Hi, I want a new kit for our school range: a tabletop wooden hydraulic arm that ten-year-olds build themselves and then use to learn how pressure moves things. It should turn, lift, bend at an elbow and pinch, all by hand with tap water and no electricity. Pupils have to see the water move. They get a small screwdriver and no glue. We plan on 20,000 kits a year.

It stands loose on a school desk, and the base can take up no more than 120 x 250 mm of it. Built and filled, it should stay under 250 g. The fingertips need to reach at least 270 mm from the turning axis, and the arm must turn through at least 45 degrees. The test we have in mind is a 20 g wooden block, 30 mm wide. The arm picks it off the desk, lifts it 150 mm and carries it at full reach without tipping over. Count on 20 N from a child's thumb. When a pupil lets go of the empty arm, it should stay where it was left. Expect splashes and clumsy handling, but it lives indoors.

We're a wooden toy and teaching-kit maker, so we have saws, routers, lasers, presses, printing and a packing line. Our regular suppliers cover moulded plastics, turned and stamped metal, wire goods, rubber, hose, fasteners and school lab supplies. Please use what we have where it makes sense, and keep in mind that whatever you draw gets put together by children, probably more than once.

The designer's answer:

**What a 20 g block does to a 210 g toy**

The block is light, but it hangs far out. At nearly 300 mm from the turning axis it gives 0.196 N x 295 mm = 58 N mm. I allow 20 g for the upper arm with its cylinder and 32 g for the forearm with its gripper, which adds about 66 N mm. The joints therefore carry roughly 0.12 N m, which is little for wood. The hard parts are tipping, and getting useful force from water when a plunger is pulled.

**Syringes, and why pulling sets the limit**

Clear 5 ml syringes show the water and come ready sealed. Moulding our own cylinders would need tools and seals to reach the same result. Each motion has two equal syringes joined by a hose, so a control plunger and its working plunger move equally far.

The 12.4 mm bore has an area of 121 mm². A 20 N thumb makes 20/121 = 0.17 MPa, or 1.7 bar. I estimate friction at 2 to 4 N a piston, so at least 10 N comes out at the far end. Pulling works only until the air pressure outside is used up: 0.1 MPa x 121 mm² = 12 N, or 8 to 10 N after friction. Every motion that works by pulling has to manage on that.

**The controls are the ballast**

The controls could lie loose on long hoses, or stand in a rack on the base. Four filled syringes and the rack weigh about 40 g and sit about 215 mm behind the front edge. Taking them off would cost 40 x 215/251 = 34 g of payload, because the block hangs 251 mm ahead of that edge. I estimate that the arm tips at 51 to 55 g with them, so without them it could fail at 20 g. The rack stays on the base.

The base is 105 x 248 mm, with the turning axis 44 mm behind its front edge. With only 16 mm there, the block would hang 279 mm out and the arm would tip at 26 to 29 g, a thin margin. The other 28 mm add 200 x 28 = 5,600 g mm to the 26 x 279 = 7,250 g mm that hold the arm down, and 12,850/251 = 51 g.

**Arm lengths and the levers behind them**

The shoulder is 95 mm above the desk. The upper arm is 122.5 mm long, the forearm 120.5 mm to the finger pivots, and the fingers about 68 mm more. With the elbow at its straightest, 31° short of straight, the tips reach 300 mm.

- **Shoulder:** it works from -5° to 43°. Its cylinder pushes the arm up and uses 34 mm of the 41.4 mm stroke. The lever is shortest at the top, 28.5 mm. The loaded arm asks 108 N mm there, so the plunger must give 3.8 N against 10 N.
- **Elbow:** it works from 31° to 91° of fold. Its cylinder pulls on a 32 mm tail behind the elbow to lift the forearm. The effective lever falls to 21 mm when open. A level forearm with the block asks 55 N mm, which is 2.6 N against at least 8 N.
- **Pincer:** pulling closes it. At an 8 N pull each link carries 4 N on a 13.3 mm arm, which leaves about 0.9 N at each jaw. Holding 0.2 N between two faces at a friction of 0.3 takes 0.33 N.

**Turning without wooden teeth**

A toothed rack on the plunger would turn the arm further. With a small gear of module 0.5, though, its teeth would be about 1.1 mm high, and plywood can't hold that. An ear on the turntable, pushed directly by the plunger, gives 54°. Its lever never falls below 28 mm, so even an 8 N pull gives about 220 N mm. The tilting arm presses some 13 N on the rim of the bearing, and friction there takes 13 x 0.3 x 9.5 = 37 N mm.

The bearing is a stock acetal toy gear, used for its smooth 19 mm ring. Plywood on plywood would rub and swell when splashed. A screw draws a brass tube tight against a hub. The tube is 0.2 mm longer than the stack it passes through, so a child can drive the screw hard without locking the joint. The price is about 5 mm of droop at the fingertips.

The turning cylinder has no pivot pin. Its barrel rocks in a widened hole in a small box while its flange slides in slots.

**Flat plywood, cut by laser**

All 44 wooden pieces are 3 mm plywood, in 23 shapes. A router leaves its own radius in every slot corner, so square tabs wouldn't seat. A die would crush the wood beside the 1.4 mm screw slits. The laser cuts both cleanly. Slots are 0.08 mm shorter and narrower than their tabs, so they grip without glue, and tab corners have 0.5 mm lead-ins for small hands. Bare plywood would soak up splashes, so the sheets are to be lacquered on both faces before they are cut; only the cut edges stay bare. The model still has plain plywood. The slot width is set to each lacquered batch with a test comb. Only the base needs a second step, for its countersunk holes.

**Joints that a child can't overtighten**

The arm nests across its width: cylinder cradle, then tower or forearm sides, then boom sides, with 0.3 mm of play between layers. Steel shafts 2 mm thick and 40 mm long pass through 2.2 mm holes. Soft polyurethane sleeves close their ends and slip before they clamp.

The most heavily bent shaft is the one in the middle of the boom. A 20 N push gives 10 x 13.3 = 133 N mm, or 170 MPa in a 2 mm wire, which drawn steel carries, as it yields at 300 MPa or more.

The working plungers are held by pairs of slotted plates. The three arm cylinders lie between rails held by a rubber band.

**Hoses**

The hoses are silicone, 5 mm outside and 2.5 mm inside, pushed to the root of each nozzle. I estimate that they seal to about 3 bar. The turning hose is nearly straight, since its two syringes almost line up. The other three hang free in loops with slack for the full travel.

**Building and bleeding**

Pupils build upwards: base and bearing, tower and turntable, turning cylinder, rack, boom, then forearm. The controls are filled to the 5 ml mark and bled before they go into the rack. Each hose goes onto its working syringe with that piston fully home, so hardly any air is shut in. For this reason the three arm plungers are pinned afterwards. The turning cylinder is already pinned, and goes home when the turntable is turned to its end. For service, a sleeve pulls off and the shaft slides out.

**Check against the brief**

- **Base on the desk, 120 x 250 mm:** met, 105 x 248 mm. Drawn control plungers overhang the rear by about 50 mm.
- **Mass under 250 g:** about 210 g filled, by estimate, with 4 g of lacquer; to be weighed.
- **Reach 270 mm:** met, 300 mm.
- **Turning 45°:** met, 54°.
- **Block 30 mm wide:** met for width; the jaws open to more than 80 mm. They stand about 15° open on the block and hold it by the rear edge of each face, so the grip is to be tested.
- **Lift of 150 mm from the desk:** met; the fingertips go from the desk to about 215 mm.
- **20 g at full reach without tipping:** met on the estimated masses; the arm tips at about 51 g.
- **20 N thumb:** met on the estimated friction. The worst joint needs 3.8 N plus up to 8 N for two pistons.
- **Empty arm stays put:** to be tested. It needs about 2 N of friction at the top of the lift. With the block aboard, a thumb may have to stay on the plunger.
- **Water visible, no electricity, no glue:** met.
- **One small screwdriver:** not met yet, and to be tested. The M2.5 screw of the turning bearing has a larger recess than the M2 screws, so the kit's screwdriver needs a reversible blade, PH1 at one end and PH0 at the other; it isn't in the parts list yet. Three small nuts are held by finger. Before release, children have to try driving the M2.5 screw into the hub.
- **20,000 kits a year:** not shown. The laser time for one kit has to be measured and 20,000 times that set against the hours your lasers have free.
- **Splashes, clumsy handling and rebuilding:** not met yet, and to be tested. The lacquer leaves the cut edges bare, and press fits loosen with use. Before release, the joints have to be tried wet, after knocks and drops, and in repeated building, and any press fit that works loose must be given a firmer hold.

The model doesn't yet have any firmer press fits.

One more weakness is that the kit weighs only 2 N, so a hard push slides it. Fingers have to hold the rack while the thumb pushes. This stays open until children have tried it: if their hands can't span the 84 mm from the lid's front edge to a drawn plunger, the lid needs a finger stop nearer the thumb.

design.py (build123d, millimetres) builds the pieces and their assembly, and ends with product, the parts list, where each made piece names the folder of its shop programs. Its other words: bodies: what moves as one, the first standing still; joins: how the copies of a body hold; joints: a tree, each at 0 in the pose drawn; stops: copies that meet at the end of a range; loops: pins that close a linkage; couples: gears, screws, belts and cables; cables: drawn only; order: each copy with the way it comes from, and how far; show: about six seconds of the product at work; in_place: wound, tied or threaded where it sits; yearly: how many are made in a year; spec: the ratings, loads, sizes and flows of such a product; drives: what moves each axis; tools: tool points with their payload. Part 1 of 2:

FILE: design.py
"""Wooden hydraulic arm kit: swing, shoulder, elbow and pincer, each worked by a pair of water-filled syringes."""
from math import asin, atan2, cos, degrees, hypot, pi, radians, sin, sqrt

from build123d import *


# ---- Sheet, joints and fits
T = 3.0
PRESS = 0.08  # every fixed slot is this much shorter and narrower than its tab; the length grips in any sheet, and T is set to each batch by a test comb
SLOT = T - PRESS
TAB, SHORT_TAB = 10, 8
TAB_LEAD_IN = 0.5  # at the corners of each tab and the mouth of each halving
CORNER, SMALL_CORNER = 2, 1
PIN_D, PIVOT_D = 2, 2.2
GAP = 0.15  # between layers that turn on one pin; its sleeve is pushed on until it touches, and slips before it can clamp them
SIDE_PLAY = 0.3  # on each side of a link in its fork
SCREW_D, SCREW_L, SCREW_HOLE, PILOT_D = 2.2, 7, 2.3, 1.6
BASE_SCREW_D, BASE_SCREW_L, BASE_SCREW_PITCH, SINK_D = 2, 7, 0.8, 4.2  # blunt, and countersunk so that the base lies flat
SLIT_W, SLIT_SPARE = 1.4, 0.5  # a screw bites into a slit in the edge of a plate

# ---- Shafts, pins, sleeves, bands, hoses
SHAFT_L, SHAFT_CHAMFER = 40, 0.2  # on the boom, sleeves that are pressed level with a shaft's ends leave the side play
PIN_L, HEAD_D, HEAD_H = 14, 4, 0.9
SLEEVE_D, SLEEVE_L, LEAD_IN = 5.5, 3, 0.3
GRIP_BORE = PIN_D - 0.2  # of the soft sleeve
BAND_W, BAND_T = 2.4, 1
HOSE_D = 5  # silicone; stretched over a whole nozzle it seals to about 3 bar. Its bore is 2.5
WATER_D = 1.8

# ---- 5 ml syringe; lengths from the middle of its flange
BARREL_D, BORE_D, BARREL_L, CONE_L, BORE_L = 14, 12.4, 57.5, 4, 57
LUER_D, LUER_L, LUER_TAPER, LUER_BORE = 4, 8, 0.06, 2  # Luer slip, ISO 80369-7
FLANGE_L, FLANGE_W, FLANGE_T = 27, 17, 1.6
DISC_D, DISC_T, DISC_HOME = 15, 1.4, 16
RIB_W, RIB_T, NECK_W, NECK_L, NECK_TAPER = 11.6, 1, 7.6, 7, 8
PISTON_L, PISTON_NOSE, LIP_L, LIP_H = 6, 1.5, 1.2, 0.4
PISTON_BACK = DISC_HOME + BORE_L - PISTON_L  # from the thumb disc
AREA = pi / 4 * BORE_D**2
TICKS, TICKS_A_ML, TICK_W, TICK_DEPTH, TICK_ARC, LONG_TICK_ARC = 26, 5, 0.3, 0.12, 35, 80
NOZZLE_ROOT = BARREL_L + CONE_L
NOZZLE_TIP = NOZZLE_ROOT + LUER_L
BARREL_HOLE = BARREL_D + 0.2
FLANGE_SLOT = 2.2  # 0.6 wider than the flange is thick

# ---- Base; the swing axis is the origin
BASE_W, BASE_L, BASE_FRONT, BASE_CORNER = 105, 248, -44, 3  # the length ahead of the axis keeps the loaded arm from tipping
BASE_REAR = BASE_FRONT + BASE_L
EAR_SLOT_L = 12.5  # takes one ear of a flange that stands upright
LOCK_SLOT_L = 10  # in the base, close on the lower ear of a control's flange, so that the barrel can't be twisted out of the rack

# ---- Control rack
RACK_H, RACK_LID_L, RACK_PITCH = 23, 34, 22
RACK_FRONT = BASE_REAR - RACK_LID_L
RACK_WALL_Y, RACK_SCREW_Y, RACK_TAB_Y, RACK_FLANGE_Y = 6.5, 14, 23, 26.5  # from the lid's front edge
RACK_END_X, RACK_END_L = 47.5, 30
RACK_FOOT_TAB_X, RACK_FOOT_SCREW_X = 30, 40  # the slits lie a little further out, to leave wood under the barrels
CONTROL_X = [RACK_PITCH * (k - 1.5) for k in range(4)]

# ---- Swing box
BOX_X, BOX_FRONT, BOX_L, BOX_H, BOX_INNER, BOX_LID_W = 32, 28.5, 25, RACK_H, 13, 40
BOX_FLANGE_Y, BOX_SCREW_Y, BOX_TAB_Y, BOX_WALL_Y = 7.5, 10, 14.5, 19.5  # from its front edge
BOX_FOOT_TAB_Y = 18  # tabs into the base
BOX_AXIS_H, BOX_WALL_TAB_OUT = BOX_H / 2, 3  # level with its control, and each ear of the flange 2 deep in its slot
BOX_YAW_ROOM, BOX_FLANGE_SLOT = 0.4, 2.5  # the barrel yaws in the wall's hole as the ear goes round, and its flange slides in the slots
BOX_FLANGE_AHEAD = BOX_WALL_Y - BOX_FLANGE_Y

# ---- Plunger blocks and crosshead; lengths from the thumb disc
BLOCK_W, BLOCK_BACK, BLOCK_FRONT, NOSE_W, NOSE_L = 21, 7, 7, 10, 15
INNER_HOLE, OUTER_HOLE = 4.5, 11  # one takes the pivot, the other the screw
BLOCK_SCREW_D, BLOCK_SCREW_L = 2, 10
NUT_AF, NUT_H, BLOCK_SPACER_D = 4, 1.6, 5  # a nut clamps the plates on a washer as thick as the rib
DISC_SLOT_W, DISC_SLOT_L, RIB_SLOT_W = DISC_T + 0.1, DISC_D + 0.4, RIB_T + 0.1
BLOCK_HALF = RIB_T / 2 + T
CROSSHEAD_W, CROSSHEAD_FRONT, CROSSHEAD_PIN, CROSSHEAD_PIN_X = 26.5, 12.5, 9, 6.5

# ---- Cradles; lengths from their pivot
CRADLE_INNER = BARREL_D / 2 + 0.2
CRADLE_OUTER = CRADLE_INNER + T
CRADLE_OFFSET, CRADLE_FLANGE, RAIL_W = 9.5, 65.5, 13
RAIL_HEAD_W, RAIL_HEAD_L, RAIL_HEAD_AT, RAIL_SLOT_L = 21, 11, 66.5, 15
RAIL_EAR_W, RAIL_EAR_TOP = 8, 8.5
BAND_NOTCH = 1.2
BAND_AT = RAIL_HEAD_AT - RAIL_HEAD_L / 2 - BAND_W / 2 - 0.1
NOZZLE_HOLE = 6.4  # takes the nozzle with the hose on it

# ---- Swing bearing: a toy gear under the turntable, a flanged hub on it
GEAR_MODULE, GEAR_TEETH, GEAR_FACE, GEAR_H = 0.5, 48, 2.5, 4.8
GEAR_RING_D, GEAR_RING_BORE, GEAR_WEB, GEAR_BOSS_D, GEAR_BOSS_DROP = 19, 13, 2, 7.4, 0.3  # thrust ring and boss
GEAR_BORE, GEAR_RECESS, GEAR_SCREW_R = 4.2, 1, 8
TABLE_TOP = T + GEAR_H + T
HUB_FLANGE_D, HUB_FLANGE_T, HUB_D, HUB_H, HUB_SCREW_R = 16, 2, 5.5, 9, 5.2
# A screw from below draws a washer and a spacer tube tight against the hub. The tube turns in the gear and sets the end play,
# however hard the screw is driven; ring and washer carry the arm's moment
SWING_SCREW_D, SWING_SCREW_L, SWING_SCREW_PITCH = 2.5, 20, 0.45
TUBE_D, TUBE_BORE, TUBE_L, TUBE_HOLE = 4, 2.7, 7, 4.1  # 0.2 longer than turntable and gear at its bore
WASHER_D, WASHER_T = 6, 0.5
SWING_HEAD_HOLE = WASHER_D + 0.6  # in the base and under the gear

# ---- Turntable and tower; heights from the turntable's top
TABLE_D, EAR_PIN = 43, (34, -5.5)
EAR_FRONT, EAR_REAR, NECK_FRONT, NECK_REAR, EAR_CORNER = -11.5, -2.2, -15.5, -6.5, 4
EAR_OUTLINE = [(10, NECK_FRONT), (29.5, NECK_FRONT), (33.5, EAR_FRONT), (43, EAR_FRONT), (43, EAR_REAR), (31.5, EAR_REAR), (27.5, NECK_REAR), (10, NECK_REAR)]
RIM_NOTCH, RIM_FLAT = (20, NECK_REAR), (16, 3)  # behind the ear the rim is cut back, so that the plunger's block never crosses it
TAIL_W, TAIL_L = 10, 34  # a tail behind the tower meets the swing box and ends the swing
FORK_INNER = CRADLE_OUTER + SIDE_PLAY  # tower and forearm alike
FORK_OUTER = FORK_INNER + T
TOWER_W, FOOT_W, FOOT_H, FLARE_H, FLARE_R, FOOT_TAB_AT = 20, 28, 4, 17, 12, 8
SHOULDER_H, CRADLE_PIVOT_H, TOWER_WEB_H = 84.5, 22.5, 71.5

# ---- Boom and forearm; lengths from shoulder and elbow
LINK_W, EYE_D = 16, 20.5
BOOM_L, BOOM_PIN, BOOM_BOSS_D = 122.5, (77.5, -2.5), 14.5
BOOM_INNER = FORK_OUTER + SIDE_PLAY
BOOM_OUTER = BOOM_INNER + T
LEVER, FOREARM_L, FOREARM_WEB_AT = 32, 99, -14
DECK_TABS, DECK_FROM, DECK_TO = (26, 51), 8, 60
RAIL_FOOT_L, RAIL_FOOT_DOWN = 16, 4.5  # the grip rails stand on the deck's first tabs
KEEL_TABS, KEEL_FROM, KEEL_TO, KEEL_H = (39, 86), 30, 98, 6.5  # depth and ends
HALVING_AT, RELIEF_L, RELIEF_H = 85, 6, 2.2

# ---- Pincer
PALM_FROM, PALM_WING, PALM_STEP, PALM_HALF = 78, 18.5, 93.5, 23.5
PALM_NOTCH, PALM_NOTCH_HALF, PALM_EAR_D = 114, 6, 9
FINGER_AT, FINGER_X, FINGER_HUB_D, FINGER_ARM, BAR_W = 120.5, 20.2, 12, 13.3, 9.6
JAW, JAW_FROM, JAW_TO = 20.1, 56, 69.5  # the gripping face, across and along from the pivot
FINGER_OUTLINE = [(1, 5.5), (34, 19), (JAW_TO, -JAW), (JAW_FROM, -JAW), (30.5, 7), (4.8, -3), (0, -3)]
ROD_L = 17
SPACER_D = 9  # lifts a finger off the palm to just under its link
SPACER_Z, FINGER_Z, ROD_Z, CROSSHEAD_Z = (T / 2 + GAP + k * (T + GAP) for k in range(4))
GRIP_OFFSET = CROSSHEAD_Z + BLOCK_HALF

# ---- Pose and travel, in degrees
SWING, BOOM_ANGLE, ELBOW_ANGLE, FINGER_ANGLE = -2, 32, -89, 24
SWING_RANGE, BOOM_RANGE, ELBOW_RANGE, FINGER_RANGE = (-30, 24), (-5, 43), (-91, -31), (0, 40)
FILL = 5000 / AREA  # mm of stroke in each line: its control syringe is filled to the 5 ml mark
NET_PUSH, HARD_PUSH, PAYLOAD = 10, 20, 0.02  # N on a working plunger; kg
NET_PULL = 10  # N: only the air's pressure draws a plunger back, with 12 N less its friction

BOTH = (-1, 1)
FROM_FOOT = (Align.CENTER, Align.MIN)
FROM_LEFT = (Align.MIN, Align.CENTER)
UPRIGHT = (Align.CENTER, Align.CENTER, Align.MIN)
OVER = Rot(180, 0, 0)


def slots(places, length=TAB, turn=0):
    """Slots that take tabs by a light press."""
    with Locations(*places):
        Rectangle(length - PRESS, SLOT, rotation=turn, mode=Mode.SUBTRACT)


def tabs(places, length=TAB, reach=T, turn=0):
    """Tabs with a lead-in at each corner, which reach so far to both sides of their place."""
    x, y = length / 2, reach
    half = [(x - TAB_LEAD_IN, -y), (x, TAB_LEAD_IN - y), (x, y - TAB_LEAD_IN), (x - TAB_LEAD_IN, y)]
    with Locations(*places):
        Polygon(*half, *[(-u, -v) for u, v in half], rotation=turn, align=None)


def halvings(mouths, depth, turn=0):
    """Open slots with a lead-in, given by the point where they open in the edge."""
    with Locations(*mouths):
        Rectangle(SLOT, 2 * depth, rotation=turn, mode=Mode.SUBTRACT)
        RegularPolygon(SLOT / 2 + TAB_LEAD_IN, 4, mode=Mode.SUBTRACT)


def holes(places, d=PIVOT_D):
    with Locations(*places):
        Circle(d / 2, mode=Mode.SUBTRACT)


def slits(places, screw_length):
    """Screw slits, given by the point where they open in the edge."""
    with Locations(*places):
        Rectangle(SLIT_W, 2 * (screw_length - T + SLIT_SPARE), mode=Mode.SUBTRACT)


def corners(sketch, points):
    return [sketch.vertices().sort_by_distance((*p, 0))[0] for p in points]


# ======== Base, rack and swing box

BOX_SIDE_X = [BOX_X + s * (BOX_INNER + T / 2) for s in BOTH]
GEAR_SCREWS = [(a * GEAR_SCREW_R / sqrt(2), b * GEAR_SCREW_R / sqrt(2)) for a in BOTH for b in BOTH]
BASE_SCREWS = [
    *GEAR_SCREWS,
    *[(s * RACK_FOOT_SCREW_X, RACK_FRONT + RACK_WALL_Y) for s in BOTH],
    *[(x, BOX_FRONT + BOX_SCREW_Y) for x in BOX_SIDE_X],
]


def make_base():
    with BuildPart() as base:
        with BuildSketch():
            with Locations((0, BASE_FRONT)):
                RectangleRounded(BASE_W, BASE_L, BASE_CORNER, align=FROM_FOOT)
            holes([(0, 0)], SWING_HEAD_HOLE)
            slots([(s * RACK_FOOT_TAB_X, RACK_FRONT + RACK_WALL_Y) for s in BOTH])
            slots([(s * RACK_END_X, RACK_FRONT + RACK_TAB_Y) for s in BOTH], SHORT_TAB, 90)
            slots([(x, BOX_FRONT + BOX_FOOT_TAB_Y) for x in BOX_SIDE_X], SHORT_TAB, 90)
            with Locations(*[(x, RACK_FRONT + RACK_FLANGE_Y) for x in CONTROL_X]):
                Rectangle(LOCK_SLOT_L, FLANGE_SLOT, mode=Mode.SUBTRACT)
            with Locations((BOX_X, BOX_FRONT + BOX_FLANGE_Y)):
                Rectangle(EAR_SLOT_L, BOX_FLANGE_SLOT, mode=Mode.SUBTRACT)
        extrude(amount=T)
        with Locations(*[Location((x, y, 0), (180, 0, 0)) for x, y in BASE_SCREWS]):
            CounterSinkHole(SCREW_HOLE / 2, SINK_D / 2, counter_sink_angle=90)
    return base.part


def make_rack_wall():
    with BuildPart() as wall:
        with BuildSketch():
            Rectangle(BASE_W, RACK_H, align=FROM_FOOT)
            tabs([(s * RACK_FOOT_TAB_X, 0) for s in BOTH])
            tabs([(s * CONTROL_X[-1], RACK_H) for s in BOTH])
            holes([(x, RACK_H / 2) for x in CONTROL_X], BARREL_HOLE)
            halvings([(s * RACK_END_X, 0) for s in BOTH], RACK_H / 2)
            slits([(s * RACK_FOOT_SCREW_X, 0) for s in BOTH], BASE_SCREW_L)
        extrude(amount=T)
    return wall.part


def make_rack_end():
    with BuildPart() as end:
        with BuildSketch():
            Rectangle(RACK_END_L, RACK_H, align=Align.MIN)
            tabs([(RACK_TAB_Y, 0), (RACK_TAB_Y, RACK_H)], SHORT_TAB)
            halvings([(RACK_WALL_Y, RACK_H)], RACK_H / 2)
            slits([(RACK_SCREW_Y, RACK_H)], SCREW_L)
        extrude(amount=T)
    return end.part


def make_rack_lid():
    with BuildPart() as lid:
        with BuildSketch():
            RectangleRounded(BASE_W, RACK_LID_L, CORNER, align=FROM_FOOT)
            slots([(s * CONTROL_X[-1], RACK_WALL_Y) for s in BOTH])
            slots([(s * RACK_END_X, RACK_TAB_Y) for s in BOTH], SHORT_TAB, 90)
            holes([(s * RACK_END_X, RACK_SCREW_Y) for s in BOTH], SCREW_HOLE)
            with Locations(*[(x, RACK_FLANGE_Y) for x in CONTROL_X]):
                Rectangle(EAR_SLOT_L, FLANGE_SLOT, mode=Mode.SUBTRACT)
        extrude(amount=T)
    return lid.part


def make_swing_box_side():
    with BuildPart() as side:
        with BuildSketch():
            Rectangle(BOX_L, BOX_H, align=Align.MIN)
            tabs([(BOX_TAB_Y, BOX_H)])
            tabs([(BOX_FOOT_TAB_Y, 0)], SHORT_TAB)
            slots([(BOX_WALL_Y, BOX_H / 2)], SHORT_TAB, 90)
            slits([(BOX_SCREW_Y, 0)], BASE_SCREW_L)
        extrude(amount=T)
    return side.part


def make_swing_box_wall():
    with BuildPart() as wall:
        with BuildSketch():
            Rectangle(2 * BOX_INNER, BOX_H, align=FROM_FOOT)
            tabs([(0, BOX_H / 2)], SHORT_TAB, BOX_INNER + T + BOX_WALL_TAB_OUT, 90)
            tabs([(0, BOX_H)])
            with Locations((0, BOX_AXIS_H)):
                SlotOverall(BARREL_HOLE + BOX_YAW_ROOM, BARREL_HOLE, mode=Mode.SUBTRACT)
        extrude(amount=T)
    return wall.part


def make_swing_box_lid():
    with BuildPart() as lid:
        with BuildSketch():
            RectangleRounded(BOX_LID_W, BOX_L, CORNER, align=FROM_FOOT)
            slots([(x - BOX_X, BOX_TAB_Y) for x in BOX_SIDE_X], turn=90)
            slots([(0, BOX_WALL_Y)])
            with Locations((0, BOX_FLANGE_Y)):
                Rectangle(EAR_SLOT_L, BOX_FLANGE_SLOT, mode=Mode.SUBTRACT)
        extrude(amount=T)
    return lid.part


# ======== Turntable and tower

FORK_MIDDLES = [s * (FORK_INNER + T / 2) for s in BOTH]
HUB_SCREWS = [(s * HUB_SCREW_R, 0) for s in BOTH]


def make_turntable():
    with BuildPart() as table:
        with BuildSketch() as plan:
            Circle(TABLE_D / 2)
            Polygon(RIM_NOTCH, (TABLE_D, NECK_REAR), (RIM_FLAT[0], TABLE_D), RIM_FLAT, align=None, mode=Mode.SUBTRACT)
            Polygon(*EAR_OUTLINE, align=None)
            with Locations(Rot(0, 0, -SWING_RANGE[0]) * Pos(BOX_SIDE_X[0] - T / 2 - TAIL_W / 2, 0)):
                RectangleRounded(TAIL_W, TAIL_L, CORNER, align=FROM_FOOT)
            fillet(corners(plan, [*EAR_OUTLINE[1:-1], RIM_FLAT]), EAR_CORNER)
            fillet(corners(plan, [RIM_NOTCH]), SMALL_CORNER)
            fillet(plan.vertices().filter_by(lambda v: abs(hypot(v.X, v.Y) - TABLE_D / 2) < 0.01), SMALL_CORNER)
            holes([EAR_PIN])
            holes([(0, 0)], TUBE_HOLE)
            SlotCenterToCenter(2 * HUB_SCREW_R + SLIT_W, SLIT_W, mode=Mode.SUBTRACT)  # the hub's screws bite into this slit
            slots([(x, s * FOOT_TAB_AT) for x in FORK_MIDDLES for s in BOTH], SHORT_TAB, 90)
            holes([(x, 0) for x in FORK_MIDDLES], SCREW_HOLE)
        extrude(amount=T)
    return table.part


def make_tower_side():
    half = [(FOOT_W / 2, 0), (FOOT_W / 2, FOOT_H), (TOWER_W / 2, FLARE_H), (TOWER_W / 2, SHOULDER_H)]
    with BuildPart() as side:
        with BuildSketch() as outline:
            Polygon(*half, *[(-x, y) for x, y in reversed(half)], align=None)
            fillet(corners(outline, [(s * x, y) for x, y in half[1:3] for s in BOTH]), FLARE_R)
            with Locations((0, SHOULDER_H)):
                Circle(TOWER_W / 2)
            tabs([(s * FOOT_TAB_AT, 0) for s in BOTH], SHORT_TAB)
            holes([(0, CRADLE_PIVOT_H), (0, SHOULDER_H)])
            slots([(0, TOWER_WEB_H)])
            slits([(0, 0)], SCREW_L)
        extrude(amount=T)
    return side.part


def make_web():
    """The cross plate of tower and forearm."""
    with BuildPart() as web:
        with BuildSketch():
            Rectangle(LINK_W, 2 * FORK_INNER)
            tabs([(0, 0)], reach=FORK_OUTER)
        extrude(amount=T)
    return web.part


# ======== Boom and forearm


def make_boom_side():
    with BuildPart() as side:
        with BuildSketch():
            Rectangle(BOOM_L, LINK_W, align=FROM_LEFT)
            with Locations((0, 0), (BOOM_L, 0)):
                Circle(EYE_D / 2)
            with Locations(BOOM_PIN):
                Circle(BOOM_BOSS_D / 2)
            holes([(0, 0), BOOM_PIN, (BOOM_L, 0)])
        extrude(amount=T)
    return side.part


def make_forearm_side():
    with BuildPart() as side:
        with BuildSketch():
            with Locations(((FOREARM_L - LEVER) / 2, 0)):
                SlotOverall(FOREARM_L + LEVER, LINK_W)
            with Locations((-LEVER, 0), (0, 0)):
                Circle(EYE_D / 2)
            holes([(-LEVER, 0), (0, 0)])
            slots([(FOREARM_WEB_AT, 0)], turn=90)
            slots([(u, 0) for u in DECK_TABS])
            halvings([(FOREARM_L, 0)], FOREARM_L - HALVING_AT, 90)  # into the palm
            with Locations((HALVING_AT, 0)):
                Rectangle(RELIEF_L, T / 2 + RELIEF_H, align=Align.MIN, mode=Mode.SUBTRACT)
        extrude(amount=T)
    return side.part


def make_forearm_deck():
    wide_from = DECK_TABS[0] + RAIL_FOOT_L / 2 + CORNER
    with BuildPart() as deck:
        with BuildSketch():
            with Locations((DECK_FROM, 0)):
                Rectangle(DECK_TO - DECK_FROM, 2 * CRADLE_INNER, align=FROM_LEFT)
            with Locations((wide_from, 0)):
                Rectangle(DECK_TO - wide_from, 2 * FORK_INNER, align=FROM_LEFT)
            tabs([(u, 0) for u in DECK_TABS], reach=FORK_OUTER)
            slots([(KEEL_TABS[0], 0)])
        extrude(amount=T)
    return deck.part


def make_keel():
    """Ties the palm to the deck, so that it can't slide out of the sides."""
    with BuildPart() as keel:
        with BuildSketch() as outline:
            with Locations((KEEL_FROM, -T / 2 - KEEL_H)):
                Rectangle(KEEL_TO - KEEL_FROM, KEEL_H, align=Align.MIN)
            fillet(outline.vertices().group_by(Axis.Y)[0], CORNER)
            tabs([(u, -T / 2) for u in KEEL_TABS])
        extrude(amount=T)
    return keel.part


# ======== Pincer


def make_palm():
    step, notch = PALM_HALF - PALM_WING, FINGER_AT + PALM_EAR_D / 2 - PALM_NOTCH
    half = [(PALM_FROM, PALM_WING), (PALM_STEP, PALM_WING), (PALM_STEP + step, PALM_HALF), (FINGER_AT, PALM_HALF),
            (PALM_NOTCH + notch, FINGER_X), (PALM_NOTCH + notch, PALM_NOTCH_HALF + notch), (PALM_NOTCH, PALM_NOTCH_HALF)]
    with BuildPart() as palm:
        with BuildSketch() as outline:
            Polygon(*[(u, -x) for u, x in half], *reversed(half), align=None)
            fillet(corners(outline, [(u, s * x) for u, x in (*half[:3], *half[-2:]) for s in BOTH]), CORNER)
            with Locations(*[(FINGER_AT, s * FINGER_X) for s in BOTH]):
                Circle(PALM_EAR_D / 2)
            holes([(FINGER_AT, s * FINGER_X) for s in BOTH])
            slots([(KEEL_TABS[1], 0)])
            halvings([(PALM_FROM, x) for x in FORK_MIDDLES], HALVING_AT - PALM_FROM, 90)
        extrude(amount=T)
    return palm.part


def make_finger():
    """Drawn shut, about its pivot; the other finger is the same piece turned over."""
    with BuildPart() as finger:
        with BuildSketch() as outline:
            Polygon(*reversed(FINGER_OUTLINE), align=None)
            fillet(corners(outline, [FINGER_OUTLINE[k] for k in (1, 3, 4)]), CORNER)
            fillet(corners(outline, [FINGER_OUTLINE[2]]), SMALL_CORNER)
            Circle(FINGER_HUB_D / 2)
            with Locations((0, -FINGER_ARM / 2)):
                SlotCenterToCenter(FINGER_ARM, BAR_W, rotation=90)
            holes([(0, 0), (0, -FINGER_ARM)])
        extrude(amount=T)
    return finger.part


def make_finger_link():
    with BuildPart() as link:
        with BuildSketch():
            with Locations((ROD_L / 2, 0)):
                SlotCenterToCenter(ROD_L, BAR_W)
            holes([(0, 0), (ROD_L, 0)])
        extrude(amount=T)
    return link.part


def make_finger_spacer():
    with BuildPart() as spacer:
        with BuildSketch():
            Circle(SPACER_D / 2)
            holes([(0, 0)])
        extrude(amount=T)
    return spacer.part


def t_slot():
    """Takes the thumb disc, and the rib that stands square to the plate."""
    Rectangle(DISC_SLOT_W, DISC_SLOT_L, mode=Mode.SUBTRACT)
    Rectangle(BLOCK_BACK, RIB_SLOT_W, align=(Align.MAX, Align.CENTER), mode=Mode.SUBTRACT)


def make_crosshead_plate():
    with BuildPart() as plate:
        with BuildSketch():
            with Locations((-BLOCK_BACK, 0)):
                RectangleRounded(BLOCK_BACK + CROSSHEAD_FRONT, CROSSHEAD_W, CORNER, align=FROM_LEFT)
            t_slot()
            holes([(CROSSHEAD_PIN, s * CROSSHEAD_PIN_X) for s in BOTH])
        extrude(amount=T)
    return plate.part


# ======== Cylinders


def make_block_plate():
    """One of a pair on the plunger's rib. The swing's pivot takes the outer hole, the boom's and the elbow's the inner."""
    with BuildPart() as plate:
        with BuildSketch():
            with Locations((-BLOCK_BACK, 0)):
                RectangleRounded(BLOCK_BACK + BLOCK_FRONT, BLOCK_W, CORNER, align=FROM_LEFT)
            SlotOverall(NOSE_L, NOSE_W, align=FROM_LEFT)
            t_slot()
            holes([(INNER_HOLE, 0), (OUTER_HOLE, 0)])
        extrude(amount=T)
    return plate.part


def rail(offset, foot=False):
    """One side of a cradle, about its pivot: the barrel lies offset above it, with its flange in the head's slot."""
    with BuildPart() as side:
        with BuildSketch():
            with Locations((0, offset)):
                Rectangle(RAIL_HEAD_AT, RAIL_W, align=FROM_LEFT)
            with Locations((0, -RAIL_EAR_W / 2)):
                RectangleRounded(RAIL_EAR_W, RAIL_EAR_W / 2 + offset + RAIL_EAR_TOP, CORNER, align=FROM_FOOT)
            with Locations((RAIL_HEAD_AT, offset)):
                RectangleRounded(RAIL_HEAD_L, RAIL_HEAD_W, CORNER)
            if foot:
                with Locations((DECK_TABS[0], -RAIL_FOOT_DOWN)):
                    RectangleRounded(RAIL_FOOT_L, RAIL_FOOT_DOWN + offset, CORNER, align=FROM_FOOT)
                slots([(DECK_TABS[0], 0)])
            with Locations(*[(BAND_AT, offset + s * RAIL_W / 2) for s in BOTH]):
                Rectangle(BAND_W + 0.2, 2 * BAND_NOTCH, mode=Mode.SUBTRACT)
            with Locations((CRADLE_FLANGE, offset)):
                Rectangle(FLANGE_SLOT, RAIL_SLOT_L, mode=Mode.SUBTRACT)
            slots([(0, offset)], SHORT_TAB, 90)
            holes([(0, 0)])
        extrude(amount=T)
    return side.part


def make_cradle_rail():
    return rail(CRADLE_OFFSET)


def make_grip_rail():
    return rail(GRIP_OFFSET, foot=True)


def make_cradle_end():
    with BuildPart() as end:
        with BuildSketch():
            Rectangle(RAIL_W, 2 * CRADLE_INNER)
            tabs([(0, 0)], SHORT_TAB, CRADLE_OUTER)
            holes([(0, 0)], NOZZLE_HOLE)
        extrude(amount=T)
    return end.part


# ======== Bought parts


def make_swing_bearing():
    """A stock toy gear, taken as a cheap thrust bearing: the turntable rides on its ring."""
    pitch_r = GEAR_MODULE * GEAR_TEETH / 2
    root, tip = pitch_r - 1.25 * GEAR_MODULE, pitch_r + GEAR_MODULE
    root_half, pitch_half, tip_half = (k * GEAR_MODULE for k in (1.0, pi / 4, 0.38))
    with BuildPart() as gear:
        with BuildSketch(mode=Mode.PRIVATE) as tooth:
            with BuildLine():
                for s in BOTH:
                    ThreePointArc((root - GEAR_MODULE / 2, s * root_half), (pitch_r, s * pitch_half), (tip, s * tip_half))
                Line((tip, -tip_half), (tip, tip_half))
                Line((root - GEAR_MODULE / 2, -root_half), (root - GEAR_MODULE / 2, root_half))
            make_face()
        with BuildSketch():
            Circle(root)
            with PolarLocations(0, GEAR_TEETH):
                add(tooth.sketch)
        extrude(amount=GEAR_FACE)
        Cylinder(GEAR_RING_D / 2, GEAR_H, align=UPRIGHT)
        with Locations((0, 0, GEAR_WEB)):
            Cylinder(GEAR_RING_BORE / 2, GEAR_H, align=UPRIGHT, mode=Mode.SUBTRACT)
        Cylinder(GEAR_BOSS_D / 2, GEAR_H - GEAR_BOSS_DROP, align=UPRIGHT)
        with Locations(OVER):
            CounterBoreHole(GEAR_BORE / 2, SWING_HEAD_HOLE / 2, GEAR_RECESS)
        with Locations(*GEAR_SCREWS):
            Hole(PILOT_D / 2)
    return gear.part


def make_swing_hub():
    """A stock hub for a 2 mm axle. The swing screw forms its own thread in the bore, which locks it."""
    with BuildPart() as hub:
        Cylinder(HUB_FLANGE_D / 2, HUB_FLANGE_T, align=UPRIGHT)
        Cylinder(HUB_D / 2, HUB_H, align=UPRIGHT)
        fillet(hub.edges().filter_by(GeomType.CIRCLE).filter_by_position(Axis.Z, HUB_FLANGE_T, HUB_H), LEAD_IN)
        Hole(SWING_SCREW_D / 2)
        with Locations(*HUB_SCREWS):
            Hole(SCREW_HOLE / 2)
    return hub.part


def ring(outside, bore, height):
    with BuildPart() as part:
        Cylinder(outside / 2, height, align=UPRIGHT)
        Hole(bore / 2)
    return part.part


def make_swing_tube():
    return ring(TUBE_D, TUBE_BORE, TUBE_L)


def make_swing_washer():
    return ring(WASHER_D, TUBE_BORE, WASHER_T)


def make_block_spacer():
    return ring(BLOCK_SPACER_D, PIVOT_D, RIB_T)


def make_block_nut():
    with BuildPart() as nut:
        with BuildSketch():
            RegularPolygon(NUT_AF / 2, 6, major_radius=False)
        extrude(amount=NUT_H)
        Hole(BLOCK_SCREW_D / 2)
    return nut.part


def make_sleeve():
    with BuildPart() as sleeve:
        with BuildSketch(Plane.XZ) as section:
            with Locations((GRIP_BORE / 2, 0)):
                Rectangle((SLEEVE_D - GRIP_BORE) / 2, SLEEVE_L, align=Align.MIN)
            fillet(section.vertices().group_by(Axis.X)[-1], LEAD_IN)
            chamfer(section.vertices().group_by(Axis.X)[0], LEAD_IN)
        revolve(axis=Axis.Z)
    return sleeve.part


def make_headed_pin():
    with BuildPart() as pin:
        Cylinder(HEAD_D / 2, HEAD_H, align=UPRIGHT)
        fillet(pin.edges().filter_by(GeomType.CIRCLE).sort_by(Axis.Z)[-1], LEAD_IN)
        Cylinder(PIN_D / 2, PIN_L, align=(Align.CENTER, Align.CENTER, Align.MAX))
        chamfer(pin.edges().sort_by(Axis.Z)[0], LEAD_IN)
    return pin.part


def make_shaft():
    with BuildPart() as shaft:
        Cylinder(PIN_D / 2, SHAFT_L, align=UPRIGHT)
        chamfer(shaft.edges().filter_by(GeomType.CIRCLE), SHAFT_CHAMFER)
    return shaft.part


def screw(profile, top):
    """A screw from its half section, with a cross recess in the head."""
    with BuildPart() as part:
        with BuildSketch(Plane.XZ):
            Polygon(*profile, align=None)
        revolve(axis=Axis.Z)
        with Locations((0, 0, top)), PolarLocations(0, 2, angular_range=180):
            Box(2.2, 0.5, 1.6, mode=Mode.SUBTRACT)
    return part.part


def make_screw():
    r = SCREW_D / 2
    return screw([(0, -SCREW_L), (0.2, -SCREW_L), (r, 1.76 - SCREW_L), (r, 0), (2.1, 0), (2.1, 1.06), (1.4, 1.83), (0, 1.83)], 1.83)


def make_base_screw():
    r = BASE_SCREW_D / 2
    return screw([(0, -BASE_SCREW_L), (0.7 * r, -BASE_SCREW_L), (r, BASE_SCREW_PITCH - BASE_SCREW_L), (r, -r), (2 * r, 0), (0, 0)], 0)


def pan_head_screw(d, length, head_h):
    r = d / 2
    return screw([(0, -length), (0.75 * r, -length), (r, r / 4 - length), (r, 0), (d, 0), (d, 0.45 * head_h), (0.6 * d, head_h), (0, head_h)], head_h)


def make_block_screw():
    return pan_head_screw(BLOCK_SCREW_D, BLOCK_SCREW_L, 1.6)


def make_swing_screw():
    return pan_head_screw(SWING_SCREW_D, SWING_SCREW_L, 2.1)


def make_syringe_barrel():
    """Nozzle toward -Z, the flange's ears along X."""
    with BuildPart() as barrel:
        with BuildSketch():
            Ellipse(FLANGE_L / 2, FLANGE_W / 2)
            Circle(BORE_D / 2, mode=Mode.SUBTRACT)
        extrude(amount=FLANGE_T / 2, both=True)
        with BuildSketch(Plane.XZ):
            Polygon((BORE_D / 2, 0), (BORE_D / 2, -BORE_L), (LUER_BORE / 2, -BORE_L - CONE_L), (LUER_BORE / 2, -NOZZLE_TIP), (LUER_D / 2, -NOZZLE_TIP),
                    ((LUER_D + LUER_TAPER * LUER_L) / 2, -NOZZLE_ROOT), (BARREL_D / 2, -BARREL_L), (BARREL_D / 2, 0), align=None)
        revolve(axis=Axis.Z)
        for step, arc in ((1, TICK_ARC), (TICKS_A_ML, LONG_TICK_ARC)):
            with BuildSketch(Plane.YZ):
                with Locations(*[(BARREL_D / 2, k * 1000 / AREA / TICKS_A_ML - BORE_L) for k in range(0, TICKS, step)]):
                    Rectangle(2 * TICK_DEPTH, TICK_W)
            revolve(axis=-Axis.Z, revolution_arc=arc, mode=Mode.SUBTRACT)
    return barrel.part


def make_syringe_plunger():
    """About the middle of its thumb disc."""
    half = [(NECK_W / 2, 0), (NECK_W / 2, -NECK_L), (RIB_W / 2, -NECK_L - NECK_TAPER), (RIB_W / 2, -PISTON_BACK)]
    with BuildPart() as plunger:
        Cylinder(DISC_D / 2, DISC_T)
        for plane in (Plane.XZ, Plane.YZ):
            with BuildSketch(plane):
                Polygon(*[(-x, z) for x, z in half], *reversed(half), align=None)
            extrude(amount=RIB_T / 2, both=True)
        with Locations((0, 0, -PISTON_BACK)):
            Cylinder(BORE_D / 2 - 0.2, DISC_T, align=UPRIGHT)
    return plunger.part


def make_syringe_piston():
    """In the plunger's coordinates: three lips and a conical nose."""
    front = -PISTON_BACK - PISTON_L
    with BuildPart() as piston:
        with Locations((0, 0, front)):
            Cylinder(BORE_D / 2 - LIP_H, PISTON_L, align=UPRIGHT)
        with Locations(*[(0, 0, front + k * (PISTON_L - LIP_L) / 2) for k in range(3)]):
            Cylinder(BORE_D / 2, LIP_L, align=UPRIGHT)
        with Locations((0, 0, front - PISTON_NOSE)):
            Cone(LUER_BORE / 2, BORE_D / 2 - LIP_H, PISTON_NOSE, align=UPRIGHT)
    return piston.part


def make_rubber_band():
    """As it lies, stretched over both rails and the barrel."""
    x, y, r = CRADLE_OUTER, RAIL_W / 2 - BAND_NOTCH, BARREL_D / 2
    touch = atan2(y, x) + pi / 2 - asin(r / hypot(x, y))
    leave = (r * cos(touch), r * sin(touch))
    with BuildPart() as band:
        with BuildSketch() as loop:
            with BuildLine():
                for s in BOTH:
                    Polyline((s * leave[0], leave[1]), (s * x, y), (s * x, -y), (s * leave[0], -leave[1]))
                    ThreePointArc((leave[0], s * leave[1]), (0, s * r), (-leave[0], s * leave[1]))
            inside = make_face()
            offset(amount=BAND_T)
            add(inside, mode=Mode.SUBTRACT)
        extrude(amount=BAND_W / 2, both=True)
    return band.part


# ======== Where the links lie. In the arm's frames X runs along the link, Y up from it, Z across.


def point(frame, x=0, y=0, z=0):
    return list((frame * Pos(x, y, z)).position)


def way(frame, x=0, y=0, z=0):
    return list(Vector(point(frame, x, y, z)) - frame.position)


def polar(origin, angle, along, across=0):
    a = radians(angle)
    return origin[0] + along * cos(a) - across * sin(a), origin[1] + along * sin(a) + across * cos(a)


def aim(pivot, pin):
    """The angle of a cradle whose block reaches the pin, and how far its plunger is out."""
    dx, dy = pin[0] - pivot[0], pin[1] - pivot[1]
    reach = sqrt(dx**2 + dy**2 - CRADLE_OFFSET**2)
    return degrees(atan2(dy, dx) - atan2(CRADLE_OFFSET, reach)), reach - CRADLE_FLANGE - DISC_HOME - INNER_HOLE


def boom_ram(angle):
    return aim((0, CRADLE_PIVOT_H), polar((0, SHOULDER_H), angle, *BOOM_PIN))


def elbow_ram(angle):
    return aim((0, 0), polar((BOOM_L, 0), angle, -LEVER))


def swing_ram(angle):
    x, y = polar((-BOX_X, -BOX_FRONT - BOX_WALL_Y), angle, *EAR_PIN)
    return degrees(atan2(y, x)), hypot(x, y) - BOX_FLANGE_AHEAD - DISC_HOME - OUTER_HOLE


def grip_ram(angle):
    """The slant of a link, and how far the plunger is out, with the fingers open by that angle."""
    u, x = polar((FINGER_AT, FINGER_X), angle, 0, -FINGER_ARM)
    slant = asin((x - CROSSHEAD_PIN_X) / ROD_L)
    return degrees(slant), u - ROD_L * cos(slant) - CROSSHEAD_PIN - CRADLE_FLANGE - DISC_HOME


def beside(frame, inner, s, thick=T):
    """A plate on side s of a frame's middle plane."""
    return frame * Pos(0, 0, inner if s > 0 else -inner - thick)

ACROSS = Plane.YZ.location * Pos(0, 0, -T / 2)  # a plate square to a frame's X
LEVEL = Rot(-90, 0, 0)  # a frame whose Z is the link's Y
FACING = Plane.XZ.location * Pos(0, 0, -T / 2)  # an upright plate square to Y
BARREL_WAY = Plane((0, 0, 0), x_dir=(0, 0, 1), z_dir=(1, 0, 0)).location  # a syringe along X, its ears along Z

SWING_AIM, SWING_OUT = swing_ram(SWING)
BOOM_AIM, BOOM_OUT = boom_ram(BOOM_ANGLE)
ELBOW_AIM, ELBOW_OUT = elbow_ram(ELBOW_ANGLE)
ROD_SLANT, GRIP_OUT = grip_ram(FINGER_ANGLE)

TABLE = Pos(0, 0, TABLE_TOP) * Rot(0, 0, SWING)
TOWER = TABLE * Plane((0, 0, 0), x_dir=(0, -1, 0), z_dir=(-1, 0, 0)).location
BOOM = TOWER * Pos(0, SHOULDER_H) * Rot(0, 0, BOOM_ANGLE)
FOREARM = BOOM * Pos(BOOM_L, 0) * Rot(0, 0, ELBOW_ANGLE)
PALM = FOREARM * LEVEL
BOOM_CRADLE = TOWER * Pos(0, CRADLE_PIVOT_H) * Rot(0, 0, BOOM_AIM)
ELBOW_CRADLE = BOOM * Rot(0, 0, ELBOW_AIM)
RACK = Pos(0, RACK_FRONT, T)
BOX = Pos(BOX_X, BOX_FRONT, T)
SWING_BARREL = BOX * Pos(0, BOX_WALL_Y, BOX_AXIS_H) * Rot(0, 0, SWING_AIM)

# The flanges: swing, boom, elbow and grip cylinders, then their four controls; X points the way the plunger comes out.
AXES = ("swing", "boom", "elbow", "grip")
CONTROL_SEAT = {"grip": 0, "boom": 1, "elbow": 2, "swing": 3}
FLANGES = [
    SWING_BARREL * Pos(BOX_FLANGE_AHEAD, 0),
    BOOM_CRADLE * Pos(CRADLE_FLANGE, CRADLE_OFFSET),
    ELBOW_CRADLE * Pos(CRADLE_FLANGE, CRADLE_OFFSET),
    FOREARM * Pos(CRADLE_FLANGE, GRIP_OFFSET),
    *[RACK * Pos(CONTROL_X[CONTROL_SEAT[name]], RACK_FLANGE_Y, RACK_H / 2) * Rot(0, 0, 90) for name in AXES],
]
WORKING_OUT = [SWING_OUT, BOOM_OUT, ELBOW_OUT, GRIP_OUT]
OUT = WORKING_OUT + [FILL - out for out in WORKING_OUT]  # each pair shares its water
DISCS = [flange * Pos(DISC_HOME + out, 0) for flange, out in zip(FLANGES, OUT)]
BLOCK_SCREWS = [DISCS[0] * Pos(INNER_HOLE, 0), *[disc * Pos(OUTER_HOLE, 0) * OVER for disc in DISCS[1:3]]]  # Z points to the head
CROSSHEAD = PALM * Pos(CRADLE_FLANGE + DISC_HOME + GRIP_OUT, 0)
FINGERS = [PALM * Pos(FINGER_AT, s * FINGER_X) * Rot(0, 0, s * FINGER_ANGLE) for s in BOTH]
RODS = [CROSSHEAD * Pos(CROSSHEAD_PIN, s * CROSSHEAD_PIN_X) * Rot(0, 0, s * ROD_SLANT) for s in BOTH]

# The cross shafts, and how far out their sleeves sit: cradle pivot, shoulder, boom pin, elbow, lever.
SHAFTS = [(BOOM_CRADLE, FORK_OUTER), (BOOM, BOOM_OUTER), (BOOM * Pos(*BOOM_PIN), BOOM_OUTER), (FOREARM, BOOM_OUTER), (FOREARM * Pos(-LEVER, 0), FORK_OUTER)]
# The headed pins, and the stack that each closes: ear, two finger pivots, two link ends, two in the crosshead.
PINS = [
    (TABLE * Pos(*EAR_PIN, -T) * OVER, BOX_AXIS_H + BLOCK_HALF + GAP - GEAR_H),
    *[(finger * Pos(0, 0, ROD_Z), ROD_Z + T / 2) for finger in FINGERS],
    *[(rod * Pos(ROD_L, 0, CROSSHEAD_Z), CROSSHEAD_Z - FINGER_Z) for rod in RODS],
    *[(rod * Pos(0, 0, ROD_Z - GAP) * OVER, T + 2 * GAP + 2 * BLOCK_HALF) for rod in RODS],
]

if __name__ == "__main__":
    rack_end, box_side, tower_side, cross_web, boom_side, forearm_side = make_rack_end(), make_swing_box_side(), make_tower_side(), make_web(), make_boom_side(), make_forearm_side()
    cradle_rail, grip_rail, cradle_end = make_cradle_rail(), make_grip_rail(), make_cradle_end()
    block, block_screw, block_spacer, block_nut = make_block_plate(), make_block_screw(), make_block_spacer(), make_block_nut()
    crosshead, finger, link, spacer = make_crosshead_plate(), make_finger(), make_finger_link(), make_finger_spacer()
    barrel, plunger, piston, band = make_syringe_barrel(), make_syringe_plunger(), make_syringe_piston(), make_rubber_band()
    shaft, pin, sleeve, pan_screw, base_screw = make_shaft(), make_headed_pin(), make_sleeve(), make_screw(), make_base_screw()
    assembly = Compound(children=[
        make_base(),  # Base-1
        RACK * Pos(0, RACK_WALL_Y) * FACING * make_rack_wall(),  # Rack wall-1
        *[RACK * Pos(s * RACK_END_X, 0) * ACROSS * rack_end for s in BOTH],  # Rack end
        RACK * Pos(0, 0, RACK_H) * make_rack_lid(),  # Rack lid-1
        *[Pos(x, BOX_FRONT, T) * ACROSS * box_side for x in BOX_SIDE_X],  # Swing box side
        BOX * Pos(0, BOX_WALL_Y) * FACING * make_swing_box_wall(),  # Swing box wall-1
        BOX * Pos(0, 0, BOX_H) * make_swing_box_lid(),  # Swing box lid-1
        Pos(0, 0, T) * make_swing_bearing(),  # Swing bearing-1
        TABLE * Pos(0, 0, -T) * make_turntable(),  # Turntable-1
        TABLE * make_swing_hub(),  # Swing hub-1
        TABLE * Pos(0, 0, -TUBE_L) * make_swing_tube(),  # Swing tube-1
        TABLE * Pos(0, 0, -TUBE_L - WASHER_T) * make_swing_washer(),  # Swing washer-1
        TABLE * Pos(0, 0, -TUBE_L - WASHER_T) * OVER * make_swing_screw(),  # Swing screw-1
        *[beside(TOWER, FORK_INNER, s) * tower_side for s in BOTH],  # Tower side
        TOWER * Pos(0, TOWER_WEB_H) * Rot(0, 0, 90) * ACROSS * cross_web,  # Web-1
        *[beside(BOOM, BOOM_INNER, s) * boom_side for s in BOTH],  # Boom side
        *[beside(FOREARM, FORK_INNER, s) * forearm_side for s in BOTH],  # Forearm side
        FOREARM * Pos(FOREARM_WEB_AT, 0) * ACROSS * cross_web,  # Web-2
        PALM * Pos(0, 0, -T / 2) * make_forearm_deck(),  # Forearm deck-1
        FOREARM * Pos(0, 0, -T / 2) * make_keel(),  # Keel-1
        PALM * Pos(0, 0, -T / 2) * make_palm(),  # Palm-1
        *[place * Pos(0, 0, SPACER_Z) * spacer for place in FINGERS],  # Finger spacer
        FINGERS[0] * Pos(0, 0, FINGER_Z + T) * OVER * finger,  # Finger-1
        FINGERS[1] * Pos(0, 0, FINGER_Z) * finger,  # Finger-2
        *[place * Pos(0, 0, ROD_Z) * link for place in RODS],  # Finger link
        *[beside(DISCS[3] * LEVEL, RIB_T / 2, s) * crosshead for s in BOTH],  # Crosshead plate
        *[beside(disc, RIB_T / 2, s) * block for disc in DISCS[:3] for s in BOTH],  # Block plate
        *[beside(cradle, CRADLE_INNER, s) * cradle_rail for cradle in (BOOM_CRADLE, ELBOW_CRADLE) for s in BOTH],  # Cradle rail
        *[beside(FOREARM, CRADLE_INNER, s) * grip_rail for s in BOTH],  # Grip rail
        *[flange * Pos(-CRADLE_FLANGE, 0) * ACROSS * cradle_end for flange in FLANGES[1:4]],  # Cradle end
        *[flange * Pos(BAND_AT - CRADLE_FLANGE, 0) * BARREL_WAY * band for flange in FLANGES[1:4]],  # Rubber band
        *[flange * OVER * BARREL_WAY * barrel for flange in FLANGES[:4]],  # Syringe barrel
        *[flange * BARREL_WAY * barrel for flange in FLANGES[4:]],  # Syringe barrel
        *[disc * BARREL_WAY * plunger for disc in DISCS],  # Syringe plunger
        *[disc * BARREL_WAY * piston for disc in DISCS],  # Syringe piston
        *[place * Pos(0, 0, -SHAFT_L / 2) * shaft for place, _ in SHAFTS],  # Shaft
        *[place * pin for place, _ in PINS],  # Headed pin
        *[beside(place, half, s, SLEEVE_L) * sleeve for place, half in SHAFTS for s in BOTH],  # Sleeve
        *[place * Pos(0, 0, -stack - SLEEVE_L) * sleeve for place, stack in PINS],  # Sleeve
        *[Pos(x, y) * OVER * base_screw for x, y in BASE_SCREWS],  # Base screw
        *[RACK * Pos(s * RACK_END_X, RACK_SCREW_Y, RACK_H + T) * pan_screw for s in BOTH],  # Screw
        *[TABLE * Pos(x, y, HUB_FLANGE_T) * pan_screw for x, y in HUB_SCREWS],  # Screw
        *[TABLE * Pos(x, 0, -T) * OVER * pan_screw for x in FORK_MIDDLES],  # Screw
        *[place * Pos(0, 0, BLOCK_HALF) * block_screw for place in BLOCK_SCREWS],  # Block screw
        *[place * Pos(0, 0, -RIB_T / 2) * block_spacer for place in BLOCK_SCREWS],  # Block spacer
        *[place * Pos(0, 0, -BLOCK_HALF - NUT_H) * block_nut for place in BLOCK_SCREWS],  # Block nut
    ])


# ======== The product


def n(name, *numbers):
    return [f"{name}-{k}" for k in numbers]


def syringe(k):
    return [f"Syringe {part}-{k}" for part in ("barrel", "plunger", "piston")]


def ram(k):
    return syringe(k)[1:]


def blocked(k):
    return [*ram(k), *n("Block plate", 2 * k - 1, 2 * k), f"Block screw-{k}", f"Block spacer-{k}", f"Block nut-{k}"]


def sleeves(shaft):
    return n("Sleeve", 2 * shaft - 1, 2 * shaft)


def pin_sleeve(k):
    return f"Sleeve-{2 * len(SHAFTS) + k}"


def pinned(*numbers):
    return [copy for k in numbers for copy in (f"Headed pin-{k}", pin_sleeve(k))]


def shafted(*numbers):
    return [copy for k in numbers for copy in (f"Shaft-{k}", *sleeves(k))]


def hinge(name, on, moves, frame, **more):
    return {"name": name, "type": "hinge", "on": on, "moves": moves, "at": point(frame), "axis": way(frame, z=1), **more}


def slide(name, on, moves, k, **more):
    return {"name": name, "type": "slide", "on": on, "moves": moves, "at": point(FLANGES[k]), "axis": way(FLANGES[k], x=1), **more}


def loop(a, b, frame):
    return {"between": [a, b], "at": point(frame), "axis": way(frame, z=1)}


def put(copies, come_from=None, travel=30):
    step = {"put": [copies] if isinstance(copies, str) else copies}
    return step | ({"from": come_from, "travel": travel} if come_from else {})


def from_both_sides(copies, frame, travel=15):
    return [put(copy, way(frame, z=s), travel) for copy, s in zip(copies, BOTH)]


def thread_shaft(k, near=None, far=None):
    """A sleeve makes a head on the shaft, which then goes through its joint; near and far: loose plates that are stacked on it."""
    first, last = sleeves(k)
    head_side, tip_side = way(TOWER, z=-1), way(TOWER, z=1)
    return [{"group": f"shaft {k}", "steps": [put(f"Shaft-{k}"), put(first, head_side, 15), *([put(near, tip_side, SHAFT_L)] if near else [])]},
            put(f"@shaft {k}", head_side, SHAFT_L + 5), *([put(far, tip_side, 15)] if far else []), put(last, tip_side, 15)]


def set_pin(k):
    return put(f"Headed pin-{k}", way(PINS[k - 1][0], z=1), PIN_L + 5)


def close_pin(k):
    return put(pin_sleeve(k), way(PINS[k - 1][0], z=-1), 15)


def block_steps(k):
    """The plates of the swing's (1), boom's (2) or elbow's (3) plunger, stacked on their screw."""
    head_side, nut_side = way(BLOCK_SCREWS[k - 1], z=1), way(BLOCK_SCREWS[k - 1], z=-1)
    near, far = n("Block plate", 2, 1) if k == 1 else n("Block plate", 2 * k - 1, 2 * k)
    return [put(near, head_side, 15), put(f"Block screw-{k}", head_side, 15), *[put(copy, nut_side, 15) for copy in (f"Block spacer-{k}", far, f"Block nut-{k}")]]


def cradle_steps(k):
    """The boom's cylinder (1) or the elbow's (2), with cradle, band and block."""
    frame = FLANGES[k]
    return [put(syringe(k + 1)), put(f"Cradle end-{k}", way(frame, x=-1), 15), *from_both_sides(n("Cradle rail", 2 * k - 1, 2 * k), frame),
            {"put": [f"Rubber band-{k}"], "in_place": "wound"}, *block_steps(k + 1)]


def about(limits, pose):
    return [limit - pose for limit in limits]


def strokes(linkage, limits, out):
    return sorted(linkage(limit)[1] - out for limit in limits)


def hinge_drive(joint, k, linkage, pose, most, speed):
    lever = abs(linkage(pose + 0.5)[1] - linkage(pose - 0.5)[1]) / radians(1) / 1000
    return {"joint": joint, "by": syringe(k)[:2], "rated": round(NET_PUSH * lever, 2), "peak": round(most * lever, 2), "speed": speed}


def line(k, barrel_body, plunger_body, between):
    """From working syringe k to its control: the hose from the root of one nozzle to the other's, and the water in it from piston to piston."""
    working, control, face = FLANGES[k], FLANGES[k + 4], -PISTON_BACK - PISTON_L - PISTON_NOSE
    hose = [*[[barrel_body, point(working, -u), way(working, x=-1)] for u in (NOZZLE_ROOT, NOZZLE_TIP)], *between, *[["base", point(control, -u), way(control, x=1)] for u in (NOZZLE_TIP, NOZZLE_ROOT)]]
    water = [[plunger_body, point(DISCS[k], face), way(working, x=-1)], *hose, [f"{AXES[k]} control plunger", point(DISCS[k + 4], face), way(control, x=1)]]
    return [{"d": HOSE_D, "finish": "#f1ebe0 silicone", "through": hose}, {"d": WATER_D, "finish": "clear", "through": water}]


UP, DOWN, REAR = [0, 0, 1], [0, 0, -1], [0, 1, 0]
TRAVEL = [strokes(swing_ram, SWING_RANGE, SWING_OUT), strokes(boom_ram, BOOM_RANGE, BOOM_OUT), strokes(elbow_ram, ELBOW_RANGE, ELBOW_OUT), strokes(grip_ram, FINGER_RANGE, GRIP_OUT)]
RAMS = ("swing ram", "boom ram", "elbow ram", "grip")
WOODEN = ("Base", "Rack wall", "Rack end", "Rack lid", "Swing box side", "Swing box wall", "Swing box lid", "Turntable", "Tower side", "Web", "Boom side", "Forearm side", "Forearm deck",
          "Keel", "Palm", "Finger spacer", "Finger", "Finger link", "Crosshead plate", "Block plate", "Cradle rail", "Grip rail", "Cradle end")
SYRINGE = "syringe 5 ml, Luer slip, bore 12.4, used as a hydraulic cylinder"

product = {
    "name": "Wooden hydraulic arm kit",
    "yearly": 20000,
    "pieces": {
        **{name: {"folder": name.lower().replace(" ", "_"), "material": "plywood", "finish": "#efe8d6 plywood"} for name in WOODEN},
        "Swing bearing": {"bought": f"toy spur gear, module {GEAR_MODULE}, {GEAR_TEETH} teeth, for a {TUBE_D} mm axle, with four fixing holes", "material": "acetal (POM)", "finish": "white plastic", "grams": 2.1},
        "Swing hub": {"bought": f"toy flange hub {HUB_FLANGE_D} x {HUB_H}, for a {PIN_D} mm axle", "material": "acetal (POM)", "finish": "white plastic", "grams": 0.7,
                      "threads": [{"male": False, "d": SWING_SCREW_D, "pitch": SWING_SCREW_PITCH, "from": [0, 0, 0], "to": [0, 0, HUB_H]}]},
        "Swing tube": {"bought": f"spacer tube {TUBE_D} x {TUBE_BORE} x {TUBE_L}", "material": "brass C360", "finish": "brass", "grams": 0.4},
        "Swing washer": {"bought": f"ISO7089 M{SWING_SCREW_D}"},
        "Swing screw": {"bought": f"ISO7045 M{SWING_SCREW_D}x{SWING_SCREW_L}"},
        "Block screw": {"bought": f"ISO7045 M{BLOCK_SCREW_D}x{BLOCK_SCREW_L}"},
        "Block spacer": {"bought": f"nylon spacer washer {BLOCK_SPACER_D} x {PIVOT_D} x {RIB_T}", "material": "PA6", "finish": "white plastic", "grams": 0.02},
        "Block nut": {"bought": f"ISO4032 M{BLOCK_SCREW_D}"},
        "Sleeve": {"bought": f"soft toy axle sleeve {SLEEVE_D} x {SLEEVE_L}, for a {PIN_D} mm axle", "material": "TPU", "finish": "#ff7412 plastic", "grams": 0.07},
        "Headed pin": {"bought": f"headed toy axle {PIN_D} x {PIN_L}, nickel-plated", "material": "cold-heading steel C10C", "finish": "nickel", "grams": 0.43},
        "Shaft": {"bought": f"ISO2338 {PIN_D}x{SHAFT_L}"},
        "Screw": {"bought": f"TAPPING {SCREW_D}x{SCREW_L}"},
        "Base screw": {"bought": f"countersunk self-tapping screw KB {BASE_SCREW_D} x {BASE_SCREW_L}, blunt end", "material": "cold-heading steel C10C", "finish": "zinc steel", "grams": 0.17,
                       "threads": [{"male": True, "d": BASE_SCREW_D, "pitch": -BASE_SCREW_PITCH, "from": [0, 0, -BASE_SCREW_D / 2], "to": [0, 0, -BASE_SCREW_L]}]},
        "Syringe barrel": {"bought": SYRINGE, "material": "PP", "finish": "clear", "grams": 2.3},
        "Syringe plunger": {"bought": SYRINGE, "material": "PP", "finish": "#ecebee plastic", "grams": 1.6},
        "Syringe piston": {"bought": SYRINGE, "material": "rubber", "finish": "black rubber", "grams": 0.6},
        "Rubber band": {"bought": "rubber band 25 mm across, 1.4 x 1.2", "material": "rubber NR", "finish": "#dba10e rubber", "grams": 0.15},
    },
    # Cross shafts, headed pins and finger spacers are loose in every hole; each is listed with one of its links
    "bodies": {
        "base": ["Base-1"],
        "turret": ["Turntable-1", "Swing hub-1", "Swing tube-1", "Swing washer-1", "Swing screw-1", *n("Tower side", 1, 2), "Web-1", *n("Screw", 3, 4, 5, 6), *shafted(1), *pinned(1)],
        "boom": [*n("Boom side", 1, 2), *shafted(2, 3, 4)],
        "forearm": [*n("Forearm side", 1, 2), "Web-2", "Forearm deck-1", "Keel-1", "Palm-1", *n("Grip rail", 1, 2), "Cradle end-3", "Rubber band-3", "Syringe barrel-4",
                    *n("Finger spacer", 1, 2), *shafted(5), *pinned(2, 3)],
        "crosshead": [*ram(4), *n("Crosshead plate", 1, 2), *pinned(6, 7)],
        "left finger": ["Finger-1", *pinned(4)],
        "right finger": ["Finger-2", *pinned(5)],
        "left link": ["Finger link-1"],
        "right link": ["Finger link-2"],
        "swing barrel": ["Syringe barrel-1"],
        "swing plunger": blocked(1),
        "boom cradle": ["Syringe barrel-2", *n("Cradle rail", 1, 2), "Cradle end-1", "Rubber band-1"],
        "boom plunger": blocked(2),
        "elbow cradle": ["Syringe barrel-3", *n("Cradle rail", 3, 4), "Cradle end-2", "Rubber band-2"],
        "elbow plunger": blocked(3),
        **{f"{name} control plunger": ram(k + 5) for k, name in enumerate(AXES)},
    },
    "joins": [[a, b, "press"] for a, others in {
        "Base-1": ["Rack wall-1", *n("Rack end", 1, 2), *n("Swing box side", 1, 2)],
        "Rack wall-1": n("Rack end", 1, 2),
        "Rack lid-1": ["Rack wall-1", *n("Rack end", 1, 2)],
        "Swing box wall-1": n("Swing box side", 1, 2),
        "Swing box lid-1": ["Swing box wall-1", *n("Swing box side", 1, 2)],
        "Turntable-1": n("Tower side", 1, 2),
        "Web-1": n("Tower side", 1, 2),
        "Web-2": n("Forearm side", 1, 2),
        "Forearm deck-1": [*n("Forearm side", 1, 2), *n("Grip rail", 1, 2)],
        "Palm-1": n("Forearm side", 1, 2),
        "Keel-1": ["Forearm deck-1", "Palm-1"],
        "Cradle end-1": n("Cradle rail", 1, 2),
        "Cradle end-2": n("Cradle rail", 3, 4),
        "Cradle end-3": n("Grip rail", 1, 2),
        **{f"Shaft-{k + 1}": sleeves(k + 1) for k in range(len(SHAFTS))},
        **{f"Headed pin-{k + 1}": [pin_sleeve(k + 1)] for k in range(len(PINS))},
    }.items() for b in others],
    # These are the working ranges. Unharmed, the boom sinks 7 degrees more over a table's edge, the elbow opens until the
    # two plunger blocks meet, and the fingers open until they point sideways
    "joints": [
        hinge("swing", "base", "turret", TABLE, range=about(SWING_RANGE, SWING)),
        hinge("shoulder", "turret", "boom", BOOM, range=about(BOOM_RANGE, BOOM_ANGLE)),
        hinge("elbow", "boom", "forearm", FOREARM, range=about(ELBOW_RANGE, ELBOW_ANGLE)),
        slide("grip", "forearm", "crosshead", 3, range=TRAVEL[3]),
        hinge("left finger", "forearm", "left finger", FINGERS[0] * Pos(0, 0, FINGER_Z)),
        hinge("right finger", "forearm", "right finger", FINGERS[1] * Pos(0, 0, FINGER_Z)),
        hinge("left link", "crosshead", "left link", RODS[0] * Pos(0, 0, ROD_Z)),
        hinge("right link", "crosshead", "right link", RODS[1] * Pos(0, 0, ROD_Z)),
        hinge("swing barrel", "base", "swing barrel", SWING_BARREL),  # no pin: the barrel rocks in the wall's hole
        slide("swing ram", "swing barrel", "swing plunger", 0, range=TRAVEL[0]),
        hinge("boom cradle", "turret", "boom cradle", BOOM_CRADLE),
        slide("boom ram", "boom cradle", "boom plunger", 1, range=TRAVEL[1]),
        hinge("elbow cradle", "boom", "elbow cradle", ELBOW_CRADLE),
        slide("elbow ram", "elbow cradle", "elbow plunger", 2, range=TRAVEL[2]),
        *[slide(f"{name} control", "base", f"{name} control plunger", k + 4, range=[-TRAVEL[k][1], -TRAVEL[k][0]]) for k, name in enumerate(AXES)],
    ],
    "stops": [{"joint": "swing", "at": SWING_RANGE[0] - SWING, "between": ["Turntable-1", "Swing box side-1"]}],
    "loops": [
        loop("swing plunger", "turret", DISCS[0] * Pos(OUTER_HOLE, 0)),
        loop("boom plunger", "boom", SHAFTS[2][0]),
        loop("elbow plunger", "forearm", SHAFTS[4][0]),
        loop("left link", "left finger", RODS[0] * Pos(ROD_L, 0, ROD_Z)),
        loop("right link", "right finger", RODS[1] * Pos(ROD_L, 0, ROD_Z)),
    ],
